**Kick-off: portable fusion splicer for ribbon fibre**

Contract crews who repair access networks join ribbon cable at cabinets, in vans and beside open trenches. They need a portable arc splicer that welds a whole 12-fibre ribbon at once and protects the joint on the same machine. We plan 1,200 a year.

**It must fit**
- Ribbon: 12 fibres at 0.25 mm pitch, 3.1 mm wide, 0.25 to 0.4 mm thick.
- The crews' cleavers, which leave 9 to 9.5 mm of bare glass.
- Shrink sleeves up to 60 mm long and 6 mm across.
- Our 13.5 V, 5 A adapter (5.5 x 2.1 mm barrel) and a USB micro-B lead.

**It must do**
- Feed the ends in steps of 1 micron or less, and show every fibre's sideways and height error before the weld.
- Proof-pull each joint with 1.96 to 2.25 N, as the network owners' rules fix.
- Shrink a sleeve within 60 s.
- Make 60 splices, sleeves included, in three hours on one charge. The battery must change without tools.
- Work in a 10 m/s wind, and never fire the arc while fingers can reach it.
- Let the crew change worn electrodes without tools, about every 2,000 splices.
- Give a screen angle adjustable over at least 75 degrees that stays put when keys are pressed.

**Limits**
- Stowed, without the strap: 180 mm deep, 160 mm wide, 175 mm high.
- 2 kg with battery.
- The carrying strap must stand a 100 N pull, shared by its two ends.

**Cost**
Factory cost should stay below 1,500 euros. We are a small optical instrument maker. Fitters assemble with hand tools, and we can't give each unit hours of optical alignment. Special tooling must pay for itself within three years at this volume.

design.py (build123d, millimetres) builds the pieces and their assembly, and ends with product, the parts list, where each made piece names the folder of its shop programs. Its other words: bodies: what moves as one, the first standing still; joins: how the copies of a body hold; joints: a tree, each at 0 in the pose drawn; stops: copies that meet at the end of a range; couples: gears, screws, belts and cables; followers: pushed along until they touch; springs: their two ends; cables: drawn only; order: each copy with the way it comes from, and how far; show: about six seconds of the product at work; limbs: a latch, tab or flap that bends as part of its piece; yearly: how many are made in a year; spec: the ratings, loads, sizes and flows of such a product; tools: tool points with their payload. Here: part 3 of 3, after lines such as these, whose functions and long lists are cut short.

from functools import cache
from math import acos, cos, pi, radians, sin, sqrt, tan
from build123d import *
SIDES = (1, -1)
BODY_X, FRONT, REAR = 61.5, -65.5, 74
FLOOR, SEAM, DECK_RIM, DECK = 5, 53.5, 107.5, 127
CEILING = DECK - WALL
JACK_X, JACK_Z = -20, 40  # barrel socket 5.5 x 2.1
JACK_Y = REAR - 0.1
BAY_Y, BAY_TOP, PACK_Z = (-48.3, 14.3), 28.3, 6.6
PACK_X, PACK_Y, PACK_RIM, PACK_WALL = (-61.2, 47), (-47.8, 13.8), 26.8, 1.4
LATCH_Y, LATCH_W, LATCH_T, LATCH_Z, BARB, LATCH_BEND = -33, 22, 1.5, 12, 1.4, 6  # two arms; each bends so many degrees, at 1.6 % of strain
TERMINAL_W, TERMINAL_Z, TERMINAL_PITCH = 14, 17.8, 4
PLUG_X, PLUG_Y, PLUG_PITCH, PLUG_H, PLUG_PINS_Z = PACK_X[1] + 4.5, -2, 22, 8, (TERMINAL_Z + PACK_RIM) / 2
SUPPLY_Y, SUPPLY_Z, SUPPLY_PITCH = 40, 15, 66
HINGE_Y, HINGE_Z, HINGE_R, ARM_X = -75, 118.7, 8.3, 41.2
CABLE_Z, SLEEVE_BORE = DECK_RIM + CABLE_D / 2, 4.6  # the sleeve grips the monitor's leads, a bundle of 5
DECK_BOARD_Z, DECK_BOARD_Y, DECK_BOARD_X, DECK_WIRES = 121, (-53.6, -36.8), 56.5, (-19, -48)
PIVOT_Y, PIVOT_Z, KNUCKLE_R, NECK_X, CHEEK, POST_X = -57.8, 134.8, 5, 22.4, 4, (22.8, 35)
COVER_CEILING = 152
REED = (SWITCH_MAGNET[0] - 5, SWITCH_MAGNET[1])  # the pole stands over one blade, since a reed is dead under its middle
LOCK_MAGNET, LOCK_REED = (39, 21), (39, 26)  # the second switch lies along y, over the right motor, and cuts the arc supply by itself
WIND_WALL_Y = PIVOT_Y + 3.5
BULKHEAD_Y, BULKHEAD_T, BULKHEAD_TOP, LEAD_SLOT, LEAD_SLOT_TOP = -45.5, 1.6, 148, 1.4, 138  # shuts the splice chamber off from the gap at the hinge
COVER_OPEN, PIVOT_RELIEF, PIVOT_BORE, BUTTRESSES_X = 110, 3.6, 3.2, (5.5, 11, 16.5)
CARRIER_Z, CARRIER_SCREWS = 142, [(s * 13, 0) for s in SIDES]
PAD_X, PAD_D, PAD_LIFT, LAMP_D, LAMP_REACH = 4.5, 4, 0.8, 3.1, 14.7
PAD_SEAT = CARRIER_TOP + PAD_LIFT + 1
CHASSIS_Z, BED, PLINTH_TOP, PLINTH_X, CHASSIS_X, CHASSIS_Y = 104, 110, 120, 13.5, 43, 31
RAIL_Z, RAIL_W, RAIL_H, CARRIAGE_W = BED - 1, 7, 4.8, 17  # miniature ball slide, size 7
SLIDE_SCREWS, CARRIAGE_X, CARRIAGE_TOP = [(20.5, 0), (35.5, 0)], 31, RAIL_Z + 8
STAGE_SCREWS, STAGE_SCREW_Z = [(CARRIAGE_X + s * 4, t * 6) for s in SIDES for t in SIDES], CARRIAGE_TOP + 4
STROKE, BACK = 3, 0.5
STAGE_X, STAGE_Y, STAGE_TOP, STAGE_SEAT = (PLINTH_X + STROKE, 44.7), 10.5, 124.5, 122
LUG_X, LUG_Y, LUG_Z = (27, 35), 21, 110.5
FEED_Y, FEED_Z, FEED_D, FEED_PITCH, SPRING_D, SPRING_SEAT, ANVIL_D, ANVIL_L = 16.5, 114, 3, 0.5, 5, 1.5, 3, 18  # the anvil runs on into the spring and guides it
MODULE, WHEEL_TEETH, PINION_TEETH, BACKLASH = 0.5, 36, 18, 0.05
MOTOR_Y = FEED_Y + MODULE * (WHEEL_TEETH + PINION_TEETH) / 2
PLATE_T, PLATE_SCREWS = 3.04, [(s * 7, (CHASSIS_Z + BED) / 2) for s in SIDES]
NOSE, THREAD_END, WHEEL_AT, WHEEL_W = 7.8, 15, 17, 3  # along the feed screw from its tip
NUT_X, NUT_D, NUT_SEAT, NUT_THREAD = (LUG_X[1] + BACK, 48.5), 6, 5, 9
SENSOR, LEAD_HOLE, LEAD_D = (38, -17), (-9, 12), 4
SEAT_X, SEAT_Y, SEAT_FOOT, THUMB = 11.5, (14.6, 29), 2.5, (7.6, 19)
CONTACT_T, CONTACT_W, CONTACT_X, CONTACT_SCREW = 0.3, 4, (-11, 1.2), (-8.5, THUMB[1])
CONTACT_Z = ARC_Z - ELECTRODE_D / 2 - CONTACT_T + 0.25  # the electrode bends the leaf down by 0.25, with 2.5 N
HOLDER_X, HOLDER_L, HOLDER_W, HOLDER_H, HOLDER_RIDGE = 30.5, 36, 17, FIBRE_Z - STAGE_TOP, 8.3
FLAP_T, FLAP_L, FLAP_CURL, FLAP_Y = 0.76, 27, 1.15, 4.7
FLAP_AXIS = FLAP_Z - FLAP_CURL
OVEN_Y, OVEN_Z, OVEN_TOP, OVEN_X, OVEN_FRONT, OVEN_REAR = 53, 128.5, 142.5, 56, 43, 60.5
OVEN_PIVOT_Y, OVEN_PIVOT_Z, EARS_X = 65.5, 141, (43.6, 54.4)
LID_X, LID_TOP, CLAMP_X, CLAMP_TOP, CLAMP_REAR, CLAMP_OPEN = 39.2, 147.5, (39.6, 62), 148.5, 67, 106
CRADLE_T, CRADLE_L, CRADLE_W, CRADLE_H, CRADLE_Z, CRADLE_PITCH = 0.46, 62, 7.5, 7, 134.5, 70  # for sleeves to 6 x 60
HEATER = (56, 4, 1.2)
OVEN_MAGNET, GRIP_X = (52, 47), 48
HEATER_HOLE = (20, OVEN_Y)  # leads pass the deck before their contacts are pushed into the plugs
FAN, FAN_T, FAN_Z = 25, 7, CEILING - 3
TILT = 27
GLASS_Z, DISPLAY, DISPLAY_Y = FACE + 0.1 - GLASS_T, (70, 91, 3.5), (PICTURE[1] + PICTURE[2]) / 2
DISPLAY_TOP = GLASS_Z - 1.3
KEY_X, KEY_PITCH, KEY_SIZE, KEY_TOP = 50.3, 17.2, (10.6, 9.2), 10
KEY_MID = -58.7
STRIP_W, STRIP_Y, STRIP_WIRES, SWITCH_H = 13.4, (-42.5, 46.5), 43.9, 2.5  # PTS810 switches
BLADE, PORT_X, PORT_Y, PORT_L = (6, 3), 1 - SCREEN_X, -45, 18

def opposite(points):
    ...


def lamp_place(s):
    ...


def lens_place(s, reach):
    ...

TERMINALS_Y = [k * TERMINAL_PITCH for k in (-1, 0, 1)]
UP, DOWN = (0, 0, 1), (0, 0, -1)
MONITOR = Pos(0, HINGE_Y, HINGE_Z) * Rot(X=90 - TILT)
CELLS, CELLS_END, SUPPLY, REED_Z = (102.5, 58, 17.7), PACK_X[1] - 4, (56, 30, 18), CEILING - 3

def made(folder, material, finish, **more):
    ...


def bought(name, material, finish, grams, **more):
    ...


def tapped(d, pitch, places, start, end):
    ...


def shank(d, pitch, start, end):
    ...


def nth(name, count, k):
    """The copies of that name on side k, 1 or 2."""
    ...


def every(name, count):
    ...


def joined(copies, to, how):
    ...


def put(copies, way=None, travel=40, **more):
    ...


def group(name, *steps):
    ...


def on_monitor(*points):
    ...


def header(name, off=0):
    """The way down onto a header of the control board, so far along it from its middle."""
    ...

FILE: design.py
def cable(d, finish, *points):
    """Points are (x, y, z) on the frame, or (x, y, z, body)."""
    at = [Vector(p[:3]) for p in points]
    ways = [(at[min(k + 1, len(at) - 1)] - at[max(k - 1, 0)]).normalized() for k in range(len(at))]
    return {"d": d, "finish": finish, "through": [[(*p, "frame")[3], list(a), list(w)] for p, a, w in zip(points, at, ways)]}

def loom(d, name, pins, pitch, first, *points):
    """Wires side by side, from terminals one pitch apart to the pins {colour: place} of a header."""
    moved = lambda p, by: (*(Vector(p[:3]) + by), *p[3:])
    return [cable(d, f"{colour} silicone", moved(first, Vector(pitch) * n), *(moved(p, Vector(pitch).normalized() * d * n) for p in points), *header(name, off))
            for k, (colour, off) in enumerate(pins.items()) for n in [k - (len(pins) - 1) / 2]]


BLACK, RUBBER = "#1c1c1e plastic", "black rubber"

STANDARD = {"ISO4762 M4x65": ["Body screw"], "ISO4762 M3x10": ["Chassis screw"], "ISO4762 M3x8": ["Slide screw"],
            "ISO4762 M2.5x8": ["Seat screw", "Plate screw"], "ISO4762 M2x6": ["Groove screw", "Stage screw", "Sensor screw"], "ISO4762 M1.6x5": ["Motor screw"], "ISO4026 M3x6": ["Camera screw"],
            "TAPPING 2.2x5": ["Cradle screw", "Contact screw"], "TAPPING 2.2x6.5": ["Deck board screw", "Carrier screw"], "TAPPING 2.2x9.5": ["Monitor screw"], "TAPPING 2.2x13": ["Connector screw", "Fan screw"],
            "TAPPING 2.9x9.5": ["Board screw", "Supply screw", "Oven screw"], "ISO7089 M3": ["Washer"], "ISO4035 M8x1": ["Socket nut"],
            "INSERT M4x4": ["Body insert"], "INSERT M3x4": ["Guard insert", "Side insert", "Chassis insert", "Seat insert"],
            "MAGNET 5x2": ["Deck magnet", "Cover magnet", "Stage magnet", "Seating magnet", "Oven magnet", "Clamp magnet"], "MAGNET 5x3": ["Holder magnet"],
            "ISO2338 2.5x8": ["Guide pin"], "ISO2338 2x36": ["Flap pin"], "ISO2338 2.5x28": ["Oven pin"], "ISO2338 1.5x12": ["Oven front pin"], "JACK 5.5x2.1": ["DC socket"], "LED 3": ["Lamp"]}
MOTOR, SLIDE = "geared stepper motor 15 mm 50:1 7.4 V 1 W", "miniature ball slide 7 mm, rail tapped from below"
STRAP = "carrying strap, 20 mm webbing sewn to two swivel snap hooks"
PIECES = {
    "Base": made("base", "PC-ABS V0", "#232327 plastic"),
    "Shell": made("shell", "PC-ABS V0", "#5f5e5d plastic"),
    "Deck": made("deck", "PC-ABS V0", BLACK, threads=[{"male": False, "d": 4, "pitch": 0.7, "from": [s * (POST_X[1] - PIVOT_RELIEF), PIVOT_Y, PIVOT_Z], "to": [s * POST_X[0], PIVOT_Y, PIVOT_Z]} for s in SIDES]),
    "Deck key": made("deck_key", "silicone", "#bdbab2 plastic"),
    "Lower guard": made("lower_guard", "rubber EPDM", RUBBER),
    "Right rail": made("right_rail", "rubber EPDM", RUBBER),
    "Left rail": made("left_rail", "rubber EPDM", RUBBER),
    "Strap bracket": made("strap_bracket", "stainless steel 304", "stainless steel"),
    "Strap loop": made("strap_loop", "stainless steel 304", "stainless steel"),
    "Battery tray": made("battery_tray", "PC-ABS V0", "#2e2e31 plastic"),
    "Battery lid": made("battery_lid", "PC-ABS V0", "#2e2e31 plastic"),
    "Control board": made("control_board", "FR4", "green plastic"),
    "Deck board": made("deck_board", "FR4", "green plastic"),
    "Key board": made("key_board", "FR4", "green plastic"),
    "Chassis": made("chassis", "aluminium 6061-T6", "black anodised aluminium"),
    "Stage": made("stage", "aluminium 6061-T6", "black anodised aluminium"),
    "End plate": made("end_plate", "brass C260", "brass"),
    "Feed nut": made("feed_nut", "brass C360", "brass", threads=tapped(FEED_D, FEED_PITCH, [(0, 0)], 0, NUT_THREAD)),
    "Feed screw": made("feed_screw", "stainless steel 303", "stainless steel", threads=[shank(FEED_D, FEED_PITCH, NOSE, THREAD_END)]),
    "Pinion": made("pinion", "brass C360", "brass"),
    "Stage spring": made("stage_spring", "stainless steel 304", "stainless steel"),
    "Electrode seat": made("electrode_seat", "PPS-GF40", BLACK),
    "Electrode cap": made("electrode_cap", "PPS-GF40", BLACK),
    "Contact": made("contact", "phosphor bronze", "bronze", flexible=True),
    "Well gasket": made("well_gasket", "foam", "black foam"),
    "Ribbon holder": made("ribbon_holder", "aluminium 6061-T6", "black anodised aluminium"),
    "Holder flap": made("holder_flap", "stainless steel 430", "stainless steel"),
    "Holder pad": made("grip_pad", "rubber EPDM", RUBBER),
    "Clamp pad": made("grip_pad", "rubber EPDM", RUBBER),
    "Wind cover": made("wind_cover", "PC-ABS V0", BLACK),
    "Badge": made("badge", "aluminium 5052-H32", "aluminium"),
    "Pivot screw": made("pivot_screw", "stainless steel 303", "stainless steel", threads=[shank(4, 0.7, -2.7, -11.7)]),
    "Exit seal": made("exit_seal", "foam", "black foam"),
    "Clamp carrier": made("clamp_carrier", "PPS-GF40", BLACK),
    "Clamp spring": made("clamp_spring", "stainless steel 304", "stainless steel"),
    "Oven body": made("oven_body", "PPS-GF40", BLACK),
    "Oven cradle": made("oven_cradle", "aluminium 5052-H32", "aluminium"),
    "Oven lid": made("oven_lid", "PPS-GF40", BLACK),
    "Oven window": made("oven_window", "PC", "clear"),
    "Right clamp": made("right_clamp", "PPS-GF40", BLACK),
    "Left clamp": made("left_clamp", "PPS-GF40", BLACK),
    "Monitor front": made("monitor_front", "PC-ABS V0", BLACK),
    "Monitor back": made("monitor_back", "PC-ABS V0", BLACK),
    "Screen window": made("screen_window", "acrylic", "clear"),
    "Key mat": made("key_mat", "silicone", "#c4c6c8 plastic"),
    "Port flap": made("port_flap", "rubber EPDM", RUBBER),
    "Monitor bumper": made("monitor_bumper", "rubber EPDM", RUBBER),
    **{name: {"bought": size} for size, names in STANDARD.items() for name in names},
    **{name: {"bought": f"ISO4762 M3x{length} A2", "material": "stainless steel", "finish": "stainless steel"} for name, length in (("Guard screw", 6), ("Rail screw", 8), ("Bracket screw", 6))},
    "Guard sleeve": bought("spacer sleeve 4 x 3.1 x 2.5", "brass", "brass", 0.1),
    "Anvil": bought("hardened dowel pin ISO 8734 3 x 18", "steel", "steel", 1),
    "Swivel hook": bought(STRAP, "zinc", "chrome", 9),
    "Strap": bought(STRAP, "fabric", "black fabric", 9, flexible=True),
    "Cell block": bought("Li-ion polymer cell block 7.4 V 8.4 Ah with protection board and thermistor", "aluminium", "aluminium", 250),
    "Battery connector": bought("spring-pin battery connector, 3 way 10 A, stroke 2", "PA6", BLACK, 3),
    "Pack terminals": bought("battery terminal block with gold-plated pads, 3 way 10 A", "PA6", BLACK, 1),
    "Arc supply": bought("potted high-voltage arc converter 7.4 V 25 W, isolated output", "PBT-GF30", BLACK, 60),
    "Lead grommet": bought("silicone lead-through sleeve for a hole of 4", "silicone", "white plastic", 0.2),
    "Cable sleeve": bought("strain-relief sleeve for a hole of 8", "rubber", RUBBER, 0.2),
    "Cover switch": bought("reed switch, cased", "PA6", BLACK, 1),
    "Groove block": bought("zirconia V-groove block, 2 x 12 grooves at 0.25", "ceramic", "#2f6fd0 plastic", 7),
    "Fibre clamp": bought("zirconia fibre clamp pad 4 mm, lapped", "ceramic", "white plastic", 1.3),
    "Electrode": bought("tungsten splicer electrode 2 mm with button", "steel", "steel", 1),
    "Thumb screw": bought("knurled thumb screw M3x8", "brass", "blackened steel", 2, threads=[shank(3, 0.5, 0, -8)]),
    "Camera": bought("CMOS microscope camera with objective, 3 Mpixel, 8-bit parallel port, 3.3 V 0.3 W", "aluminium", BLACK, 18),
    "Slide rail": bought(SLIDE, "stainless steel", "steel", 7, threads=tapped(3, 0.5, SLIDE_SCREWS, RAIL_Z, RAIL_Z + RAIL_H)),
    "Slide carriage": bought(SLIDE, "stainless steel", "steel", 10, threads=tapped(2, 0.4, STAGE_SCREWS, CARRIAGE_TOP, CARRIAGE_TOP - 2.5)),
    "Feed motor": bought(MOTOR, "steel", "zinc steel", 13, threads=tapped(1.6, 0.35, opposite([(0, 4.5)]), 0, -3)),
    "Motor shaft": bought(MOTOR, "steel", "steel", 0.6),
    "Home sensor": bought("reflective optical switch 3.3 V", "PC", BLACK, 1),
    "Heater": bought("ceramic heater strip 7.4 V 20 W with thermistor and thermal fuse, bedded in high-temperature silicone", "ceramic", "white plastic", 1),
    "Fan": bought("fan 25 x 7 7.4 V 0.5 W 2 CFM", "PBT-GF30", BLACK, 5),
    "Display": bought("4.1 inch colour LCD module with backlight, 8-bit serial RGB port, 3.3 V 0.8 W", "glass", "#1a2470 plastic", 45),
    "USB socket": bought("USB 2.0 micro-B socket with lead", "steel", "zinc steel", 0.5),
    **{f"{side} hinge{part}": bought(f"torque hinge 0.3 Nm with stops, {side.lower()}", "steel", "zinc steel", grams) for side in ("Right", "Left") for part, grams in (("", 14), (" shaft", 6))},
}

SIDE_NUMBERS = [(1, 1, "right"), (2, -1, "left")]
MONITOR_BODY = ["Monitor front-1", "Monitor back-1", *every("Monitor screw", 6), "Screen window-1", "Display-1", *every("Key board", 2), *every("Key mat", 2),
                "USB socket-1", "Port flap-1", "Monitor bumper-1", "Right hinge shaft-1", "Left hinge shaft-1"]
BODIES = {"frame": ["Base-1"], "monitor": MONITOR_BODY, "battery": ["Battery tray-1", "Battery lid-1", "Cell block-1", "Pack terminals-1"], "oven lid": ["Oven lid-1", "Oven window-1"],
          "cover": ["Wind cover-1", "Badge-1", "Clamp carrier-1", *every("Cover magnet", 4), *(copy for name in ("Exit seal", "Carrier screw", "Lamp") for copy in every(name, 2))]}
# Inserts are set with heat, the pack's lid is welded by ultrasound, and the heater's glue is an elastic silicone for 300 C
JOINS = [*joined(every("Body insert", 4) + every("Side insert", 8) + every("Chassis insert", 4), "Deck-1", "press"), *joined(every("Guard insert", 4), "Shell-1", "press"),
         *joined(["Right rail-1", "Left rail-1"], "Deck-1", "snap"), *joined(every("Lead grommet", 2), "Chassis-1", "snap"), *joined([*every("Deck magnet", 2), *every("Cover switch", 2)], "Deck-1", "glue"),
         ["Battery lid-1", "Battery tray-1", "weld"], ["Cell block-1", "Battery tray-1", "glue"], ["Well gasket-1", "Chassis-1", "glue"],
         *joined(["Badge-1", *every("Cover magnet", 4), *every("Exit seal", 2)], "Wind cover-1", "glue"), *joined(every("Lamp", 2), "Clamp carrier-1", "glue"),
         ["Heater-1", "Oven cradle-1", "glue"], ["Oven window-1", "Oven lid-1", "glue"],
         *joined([*every("Oven magnet", 2), *every("Oven pin", 2), "Oven front pin-1"], "Oven body-1", "glue"),
         *joined(["Screen window-1", "Display-1"], "Monitor front-1", "glue"), *joined(["USB socket-1", "Monitor bumper-1"], "Monitor back-1", "glue")]
JOINTS = [
    {"name": "monitor", "type": "hinge", "on": "frame", "moves": "monitor", "at": [0, HINGE_Y, HINGE_Z], "axis": [-1, 0, 0], "range": [-TILT, 90 - TILT], "holds_by": ["Right hinge-1", "Right hinge shaft-1"]},
    {"name": "cover", "type": "hinge", "on": "frame", "moves": "cover", "at": [0, PIVOT_Y, PIVOT_Z], "axis": [1, 0, 0], "range": [0, COVER_OPEN], "holds_by": ["Deck magnet-1", "Cover magnet-1"]},
    {"name": "oven lid", "type": "hinge", "on": "frame", "moves": "oven lid", "at": [0, OVEN_PIVOT_Y, OVEN_PIVOT_Z], "axis": [-1, 0, 0], "range": [0, CLAMP_OPEN], "holds_by": ["Oven lid-1", "Right clamp-1"],
     "after": {"right clamp": CLAMP_OPEN, "left clamp": CLAMP_OPEN}},
    {"name": "battery", "type": "slide", "on": "frame", "moves": "battery", "at": [0, PLUG_Y, PACK_Z], "axis": [-1, 0, 0], "range": [0, 135], "comes_out": True, "after": {"latch": LATCH_BEND, "front latch": LATCH_BEND}}]
STOPS = [{"joint": "cover", "at": at, "between": ["Wind cover-1", "Deck-1"]} for at in (0, COVER_OPEN)]
COUPLES, FOLLOWERS, SPRINGS = [], [], []
for k, s, side in SIDE_NUMBERS:
    clamp, inward = f"{side.title()} clamp-1", [-s, 0, 0]
    BODIES |= {f"{side} stage": [f"Stage-{k}", f"Slide carriage-{k}", f"Stage magnet-{k}", f"Anvil-{k}", *nth("Stage screw", 4, k), *nth("Guide pin", 2, k)],
               f"{side} holder": [f"Ribbon holder-{k}", f"Flap pin-{k}", f"Seating magnet-{k}", *nth("Holder magnet", 3, k)], f"{side} flap": [f"Holder flap-{k}", f"Holder pad-{k}"],
               f"{side} screw": [f"Feed screw-{k}"], f"{side} motor": [f"Motor shaft-{k}", f"Pinion-{k}"], f"{side} pad": [f"Fibre clamp-{k}"],
               f"{side} clamp": [clamp, f"Clamp pad-{k}", f"Clamp magnet-{k}"]}
    JOINS += [*joined([*nth("Guide pin", 2, k), f"Anvil-{k}"], f"Stage-{k}", "press"), [f"Feed nut-{k}", f"End plate-{k}", "press"], [f"Pinion-{k}", f"Motor shaft-{k}", "glue"], [f"Flap pin-{k}", f"Ribbon holder-{k}", "press"],
              [f"Stage magnet-{k}", f"Stage-{k}", "glue"], [f"Seating magnet-{k}", f"Ribbon holder-{k}", "glue"],
              *joined(nth("Holder magnet", 3, k), f"Ribbon holder-{k}", "glue"), [f"Holder pad-{k}", f"Holder flap-{k}", "glue"], *joined([f"Clamp pad-{k}", f"Clamp magnet-{k}"], clamp, "glue"),
              [f"Seat insert-{k}", f"Electrode seat-{k}", "press"], [f"Strap loop-{k}", f"Strap bracket-{k}", "linked"], [f"Swivel hook-{k}", f"Strap loop-{k}", "linked"]]
    turns = [-360 * BACK / FEED_PITCH, 360 * STROKE / FEED_PITCH]
    JOINTS += [
        {"name": f"{side} motor", "type": "hinge", "on": "frame", "moves": f"{side} motor", "at": [s * CHASSIS_X, s * MOTOR_Y, FEED_Z], "axis": [s, 0, 0], "range": [t * WHEEL_TEETH / PINION_TEETH for t in turns]},
        {"name": f"{side} screw", "type": "screw", "on": "frame", "moves": f"{side} screw", "at": [s * CHASSIS_X, s * FEED_Y, FEED_Z], "axis": inward, "pitch": FEED_PITCH, "range": turns},
        {"name": f"{side} stage", "type": "slide", "on": "frame", "moves": f"{side} stage", "at": [s * CARRIAGE_X, 0, RAIL_Z + 3], "axis": inward, "range": [-BACK, STROKE]},
        {"name": f"{side} holder", "type": "slide", "on": f"{side} stage", "moves": f"{side} holder", "at": [s * HOLDER_X, 0, STAGE_TOP], "axis": UP, "range": [0, 20], "comes_out": True, "after": {"cover": COVER_OPEN},
         "lifts_off": True},  # besides its weight, the stage and seating magnets hold it down with 3 N
        {"name": f"{side} flap", "type": "hinge", "on": f"{side} holder", "moves": f"{side} flap", "at": [s * HOLDER_X, FLAP_Y, STAGE_TOP + FLAP_AXIS], "axis": [-1, 0, 0], "range": [0, 103], "holds_by": [f"Holder magnet-{3 * k - 1}", f"Holder flap-{k}"], "after": {"cover": COVER_OPEN}},
        {"name": f"{side} pad", "type": "slide", "on": "cover", "moves": f"{side} pad", "at": [s * PAD_X, 0, CARRIER_Z], "axis": DOWN, "range": [0, PAD_LIFT]},
        {"name": f"{side} clamp", "type": "hinge", "on": "frame", "moves": f"{side} clamp", "at": [s * GRIP_X, OVEN_PIVOT_Y, OVEN_PIVOT_Z], "axis": [-1, 0, 0], "range": [0, CLAMP_OPEN], "holds_by": [f"Oven magnet-{k}", f"Clamp magnet-{k}"]}]
    STOPS += [{"joint": f"{side} stage", "at": STROKE, "between": [f"Stage-{k}", "Chassis-1"]}, {"joint": f"{side} stage", "at": -BACK, "between": [f"Stage-{k}", f"Feed nut-{k}"]}]
    COUPLES += [{"follows": f"{side} screw", "drive": f"{side} motor", "ratio": PINION_TEETH / WHEEL_TEETH, "between": [f"Feed screw-{k}", f"Pinion-{k}"]}]
    FOLLOWERS += [{"joint": f"{side} stage", "between": [f"Anvil-{k}", f"Feed screw-{k}"], "toward": -1}, {"joint": f"{side} pad", "between": [f"Fibre clamp-{k}", "Groove block-1"], "toward": 1}]
    SPRINGS += [{"copy": f"Stage spring-{k}", "from": ["frame", [s * (PLINTH_X - SPRING_SEAT), s * FEED_Y, FEED_Z]], "to": [f"{side} stage", [s * (LUG_X[0] + SPRING_SEAT), s * FEED_Y, FEED_Z]]},
                {"copy": f"Clamp spring-{k}", "from": [f"{side} pad", [s * PAD_X, 0, PAD_SEAT]], "to": ["cover", [s * PAD_X, 0, COVER_CEILING]]}]

FACING = list(MONITOR.z_axis.direction)
BEHIND = [-v for v in FACING]


def feed_steps(k, s):
    out, inward = (s, 0, 0), (-s, 0, 0)
    return [put([f"Slide rail-{k}", f"Slide carriage-{k}"], UP), put(nth("Slide screw", 2, k), DOWN), put(f"Stage spring-{k}", out, 45),
            group(f"stage {k}", put(f"Stage-{k}"), put([*nth("Guide pin", 2, k), f"Stage magnet-{k}"], UP), put(f"Anvil-{k}", out)), put(f"@stage {k}", out, 45), put(nth("Stage screw", 4, k), UP),
            put(f"Home sensor-{k}", UP), put(f"Sensor screw-{k}", UP),
            group(f"drive {k}", put(f"End plate-{k}"), put(f"Feed nut-{k}", inward), put([f"Feed motor-{k}", f"Motor shaft-{k}"], inward), put(nth("Motor screw", 2, k), out)),
            put(f"@drive {k}", out), put(nth("Plate screw", 2, k), out), put(f"Feed screw-{k}", out), put(f"Pinion-{k}", out)]


def arc_steps(k, s):
    return [put(f"Camera-{k}", lens_place(s, 0)[1]), put(f"Camera screw-{k}", (-s, 0, 0)),
            group(f"seat {k}", put(f"Electrode seat-{k}"), put(f"Seat insert-{k}", UP), put(f"Contact-{k}", UP), put(f"Contact screw-{k}", UP)),
            put(f"@seat {k}", UP), put(nth("Seat screw", 2, k), UP)]


def side_steps(k, s, side):
    out, name = (s, 0, 0), side.title()
    return [put([f"{name} hinge-1", f"{name} hinge shaft-1"], out, 50), put(f"{name} rail-1", out), put(nth("Washer", 2, k), out), put(nth("Rail screw", 2, k), out),
            put(f"Strap bracket-{k}", out), put(nth("Bracket screw", 2, k), out)]


def guard_steps(k, s):
    out = (s, 0, 0)
    return [put(nth("Guard sleeve", 2, k), out), put(nth("Guard screw", 2, k), out),
            put(f"Swivel hook-{k}", out), put(f"Strap loop-{k}", in_place="opened")]  # the hooks come sewn to the strap, and their gates snap onto the closed loops


def holder_steps(k, s):
    return [group(f"holder {k}", put(f"Ribbon holder-{k}"), put(f"Seating magnet-{k}", DOWN), put(nth("Holder magnet", 3, k), UP), group(f"flap {k}", put(f"Holder flap-{k}"), put(f"Holder pad-{k}", DOWN)),
                  put(f"@flap {k}", UP), put(f"Flap pin-{k}", (s, 0, 0))), put(f"@holder {k}", UP)]


def oven_steps(k, s, side):
    return [group(f"clamp {k}", put(f"{side.title()} clamp-1"), put([f"Clamp pad-{k}", f"Clamp magnet-{k}"], DOWN)), put(f"@clamp {k}", UP), put(f"Oven pin-{k}", (s, 0, 0))]


ORDER = [
    put("Base-1"), put("Battery connector-1", DOWN), put(every("Connector screw", 2), DOWN), put("DC socket-1", (0, 1, 0)), put("Socket nut-1", path=[[0, -12, 0], [0, 0, 30]]),
    put("Arc supply-1", UP, 50), put(every("Supply screw", 2), UP, 50), put("Control board-1", UP), put(every("Board screw", 6), UP),
    group("shell", put("Shell-1"), *(put(nth("Guard insert", 2, k), (s, 0, 0)) for k, s, _ in SIDE_NUMBERS)), put("@shell", UP),
    group("optics", put("Chassis-1"), put(every("Lead grommet", 2), DOWN), put("Well gasket-1", UP), put("Groove block-1", UP), put(every("Groove screw", 2), UP),
          *(step for k, s, _ in SIDE_NUMBERS for step in arc_steps(k, s)), *(step for k, s, _ in SIDE_NUMBERS for step in feed_steps(k, s))),
    group("oven", put("Oven body-1"), put(every("Oven magnet", 2), UP), put("Oven front pin-1", (0, -1, 0)),
          group("cradle", put("Oven cradle-1"), put("Heater-1", DOWN)), put("@cradle", UP), put(every("Cradle screw", 2), UP),
          group("oven lid", put("Oven lid-1"), put("Oven window-1", UP)), put("@oven lid", UP), *(step for side in SIDE_NUMBERS for step in oven_steps(*side))),
    group("cover", put("Wind cover-1"), put("Badge-1", UP), put(every("Cover magnet", 4) + every("Exit seal", 2), DOWN), put(every("Clamp spring", 2), DOWN),
          group("carrier", put("Clamp carrier-1"), *(put(f"Lamp-{k}", -lamp_place(s)[1]) for k, s, _ in SIDE_NUMBERS), put(every("Fibre clamp", 2), UP)),
          put("@carrier", DOWN), put(every("Carrier screw", 2), DOWN)),
    group("monitor", put("Monitor front-1"), put("Screen window-1", FACING), put(["Display-1", *every("Key mat", 2)], BEHIND), put(every("Key board", 2), BEHIND),
          group("back", put("Monitor back-1"), put("USB socket-1", FACING), put("Port flap-1", FACING)), put("@back", BEHIND), put(every("Monitor screw", 6), BEHIND),
          put("Monitor bumper-1", -MONITOR.y_axis.direction, 60)),
    group("top", put("Deck-1"), put(every("Body insert", 4) + every("Chassis insert", 4), DOWN), *(put(nth("Side insert", 4, k), (s, 0, 0)) for k, s, _ in SIDE_NUMBERS),
          put(every("Deck magnet", 2), UP), put(every("Cover switch", 2), DOWN), put(every("Deck key", 2), DOWN), put("Deck board-1", DOWN), put(every("Deck board screw", 2), DOWN),
          put("@oven", UP), put(every("Oven screw", 2), DOWN), put("Fan-1", DOWN), put(every("Fan screw", 2), DOWN), put("@optics", DOWN), put(every("Chassis screw", 4), DOWN),
          put(every("Electrode", 2), UP), put(every("Electrode cap", 2), UP), put(every("Thumb screw", 2), UP), *(step for k, s, _ in SIDE_NUMBERS for step in holder_steps(k, s)),
          put("@cover", UP), *(put(f"Pivot screw-{k}", (s, 0, 0)) for k, s, _ in SIDE_NUMBERS),
          put("@monitor", FACING), *(step for side in SIDE_NUMBERS for step in side_steps(*side)), put("Cable sleeve-1", DOWN, 10)),  # all leads are plugged in before the body is shut
    put("@top", UP, 50), put(every("Body screw", 4), DOWN, 120), put("Lower guard-1", DOWN, 70),
    *(step for k, s, _ in SIDE_NUMBERS for step in guard_steps(k, s)), put("Strap-1", in_place="threaded"),
    group("battery", put("Battery tray-1"), put("Cell block-1", UP), put("Pack terminals-1", UP), put("Battery lid-1", UP)), put("@battery", (-1, 0, 0), 140)]

# Wiring
SUPPLY_TOP, SHEATH, AMBER, TWO_PINS = SUPPLY_Z + SUPPLY[2], "grey plastic", "#b5832f plastic", {"red": -1, "black": 1}
POWER_PINS = {"red": -5.94, "black": -1.98, "white": 1.98, "blue": 5.94}
TO_MONITOR = [*on_monitor((0, -10, -0.5), (0, -2, -3)), (0, FRONT - 0.5, CABLE_Z), (0, FRONT + 4.5, CABLE_Z), (0, -57, 104), (0, -56, 75)]
TO_LAMPS = [(0, PIVOT_Y, PIVOT_Z, "cover"), *((0, WIND_WALL_Y, z) for z in (132, DECK, CEILING - 1)), (0, -56, 120), (8, -56, 114), (14, -55, 100)]

CABLES = [*loom(1.8, "battery", {"red": -3.96, "white": 0, "black": 3.96}, (0, TERMINAL_PITCH, 0), (PLUG_X + 1, PLUG_Y, BAY_TOP), *((PLUG_X + 1, PLUG_Y, z) for z in (33, 52))),
          *(cable(1.2, f"{colour} silicone", (CELLS_END, PLUG_Y + y, 12, "battery"), (CELLS_END + 1.5, PLUG_Y + y, 14, "battery"), (CELLS_END + 1.9, PLUG_Y + y, TERMINAL_Z, "battery"))
            for colour, y in zip(("red", "white", "black"), TERMINALS_Y)),
          cable(1.5, "green silicone", *((CHASSIS_X + PLATE_T + 1, PLATE_SCREWS[1][0], z) for z in (PLATE_SCREWS[1][1] - 2.25, 90)), *header("chassis", 1.25)),  # grounds the chassis by a tag under a screw in a bare thread
          *loom(1.8, "charge", {"black": -1.98, "red": 1.98}, (4, 0, 0), (JACK_X, JACK_Y - 13, JACK_Z), (JACK_X - 1, 59, 46), (JACK_X - 5, 57, 58)),
          *loom(1.4, "heater", POWER_PINS, (2, 0, 0), (*HEATER_HOLE, CRADLE_Z - HEATER[2]), (*HEATER_HOLE, DECK + 2), (*HEATER_HOLE, 105), (14, 44, 68)),
          *loom(1, "fan", TWO_PINS, (3, 0, 0), (0, OVEN_Y - FAN / 2 + 0.5, FAN_Z - FAN_T), (2, 40, 110), (13, 38, 102)),
          *loom(1, "cover", TWO_PINS, (4, 0, 0), (*REED, REED_Z), (REED[0], 40, 116), (-40, 42, 75)),
          *loom(1, "arc lock", TWO_PINS, (2, 0, 0), *((LOCK_REED[0], 22.5, z) for z in (REED_Z, 95))),  # straight down between chassis and motor
          *loom(1, "deck", {"white": -4, "red": -2, "black": 0, "blue": 2}, (3.6, 0, 0), (*DECK_WIRES, DECK_BOARD_Z), (*DECK_WIRES, 105)),
          *loom(1.6, "arc", POWER_PINS, (2.5, 0, 0), (-22, SUPPLY_Y + 15, 25), (-26, 59, 30), (-26, 59, 58)),
          cable(3.2, SHEATH, *on_monitor((0, -75, DISPLAY_TOP - DISPLAY[2]), *((x, y, -0.6) for x, y in ((6, -64), (14, -48), (11, -33), (3, -20)))), *TO_MONITOR, *header("display")),  # its bow gives as the monitor swings
          cable(1.8, SHEATH, *on_monitor((PORT_X + 6, PORT_Y, -1.4), (-42, PORT_Y + 3, -1.4), (-8, -16, -1.2)), *TO_MONITOR, *header("monitor", 4))]
for (k, s, side), view in zip(SIDE_NUMBERS, ("rear", "front")):
    lead, legs = (s * LEAD_HOLE[0], s * LEAD_HOLE[1]), lamp_place(s)[0] - lamp_place(s)[1] * 5
    CABLES += [cable(2, "white silicone", (-s * 9, SUPPLY_Y + 15, SUPPLY_TOP - 4), (-s * 11, 60, 38), (-s * 16, 58, 66), (-s * 16, lead[1] + 12, 84),  # high voltage, to a tag under the contact screw
                     *((*lead, z) for z in (CHASSIS_Z - 8, CHASSIS_Z - 2, PLINTH_TOP + 4)), (lead[0], s * 14.5, CONTACT_Z), (lead[0], s * (THUMB[1] - CONTACT_W / 2), CONTACT_Z + CONTACT_T)),
               cable(2.4, SHEATH, (s * 28, s * MOTOR_Y, FEED_Z - 7.5), (s * 28, s * MOTOR_Y, 90), *header(f"{side} motor")),
               cable(2, SHEATH, (s * (SENSOR[0] + 4), s * (SENSOR[1] - 3), BED + 1), (s * (SENSOR[0] + 4), s * (SENSOR[1] - 7), BED - 2), (s * 40, s * -24, 85), *header(f"{side} sensor")),
               cable(3, SHEATH, tuple(lens_place(s, 64)[0]), tuple(lens_place(s, 69)[0]), (-8 * s, s * 42, 68), *header(f"{view} camera")),
               *loom(0.8, "monitor", {"red": -5, "white": s, "black": -3}, (3.6, 0, 0), *on_monitor((s * KEY_X, KEY_MID + STRIP_WIRES, 0), (s * 47, -16, -1.4), (s * 8, -14, -1.2)), *TO_MONITOR),
               *(cable(1, AMBER, (1.25 * n, legs.Y, legs.Z, "cover"), (off, s * 13 - 3, 149, "cover"), (off, -32, 146, "cover"),  # side by side, and one over the other in the bulkhead's slot
                       *((0, BULKHEAD_Y + y, LEAD_SLOT_TOP - 2.1 + off, "cover") for y in (2, 0, -2)), *((x + off, *rest) for x, *rest in TO_LAMPS), *header("lamps", 2 * s + n))
                 for n in SIDES for off in [s + n / 2])]

FEED = 360 * STROKE / FEED_PITCH * WHEEL_TEETH / PINION_TEETH
OPEN_OVEN = {"oven lid": 100, "right clamp": 100, "left clamp": 100}
product = {
    "name": "Ribbon fibre fusion splicer", "yearly": 1200, "pieces": PIECES, "bodies": BODIES, "joins": JOINS, "joints": JOINTS, "stops": STOPS,
    "couples": COUPLES, "followers": FOLLOWERS, "springs": SPRINGS, "cables": CABLES, "order": ORDER,
    # air enters by the vents of both sides and leaves through the oven, and the pieces drawn weigh 1580 without wiring
    "spec": {"volts": 7.4, "watts": 40, "grams": 1700, "hot": {"Heater-1": 200}, "air": {"in": [-1, 0, 0], "watts": 8, "rise": 15}, "amps": {"Contact-1": 0.025},
             "mates": [["DC socket-1", "barrel 5.5 x 2.1"], ["USB socket-1", "USB micro-B"]], "swap": {"pull": [-1, 0, 0], "grip": "Battery tray-1", "release": "latch", "tools": False},
             "loads": [{"on": bracket, "newtons": 50, "way": UP} for bracket in every("Strap bracket", 2)],
             "work": [{"drive": f"{side} motor", "by": "motor", "out": f"{side} stage", "travel": STROKE + BACK, "newtons": 2.1, "rated": 50} for _, _, side in SIDE_NUMBERS]},
    "limbs": [{"name": name, "of": "Battery tray-1", "box": [[PACK_X[1] + 0.5, y - 2.4, LATCH_Z - 1], [70, y + 2.4, PACK_RIM + 1]], "at": [PACK_X[1] + 0.5, y, LATCH_Z], "axis": [0, 0, -s], "range": [0, LATCH_BEND]}
              for name, s in zip(("latch", "front latch"), SIDES) for y in [LATCH_Y + s * (LATCH_W - LATCH_T) / 2]],
    "show": [{"move": {"monitor": 20, "cover": COVER_OPEN}, "seconds": 1}, {"move": {"right flap": 100, "left flap": 100}, "seconds": 0.6}, {"move": {"right flap": 0, "left flap": 0}, "seconds": 0.5},
             {"move": {"right motor": FEED, "left motor": FEED}, "seconds": 1.2}, {"move": {"cover": 0}, "seconds": 0.8}, {"light": True, "seconds": 0.8},
             {"move": OPEN_OVEN, "seconds": 0.7}, {"move": dict.fromkeys(OPEN_OVEN, 0) | {"monitor": 0}, "seconds": 0.7}],
}
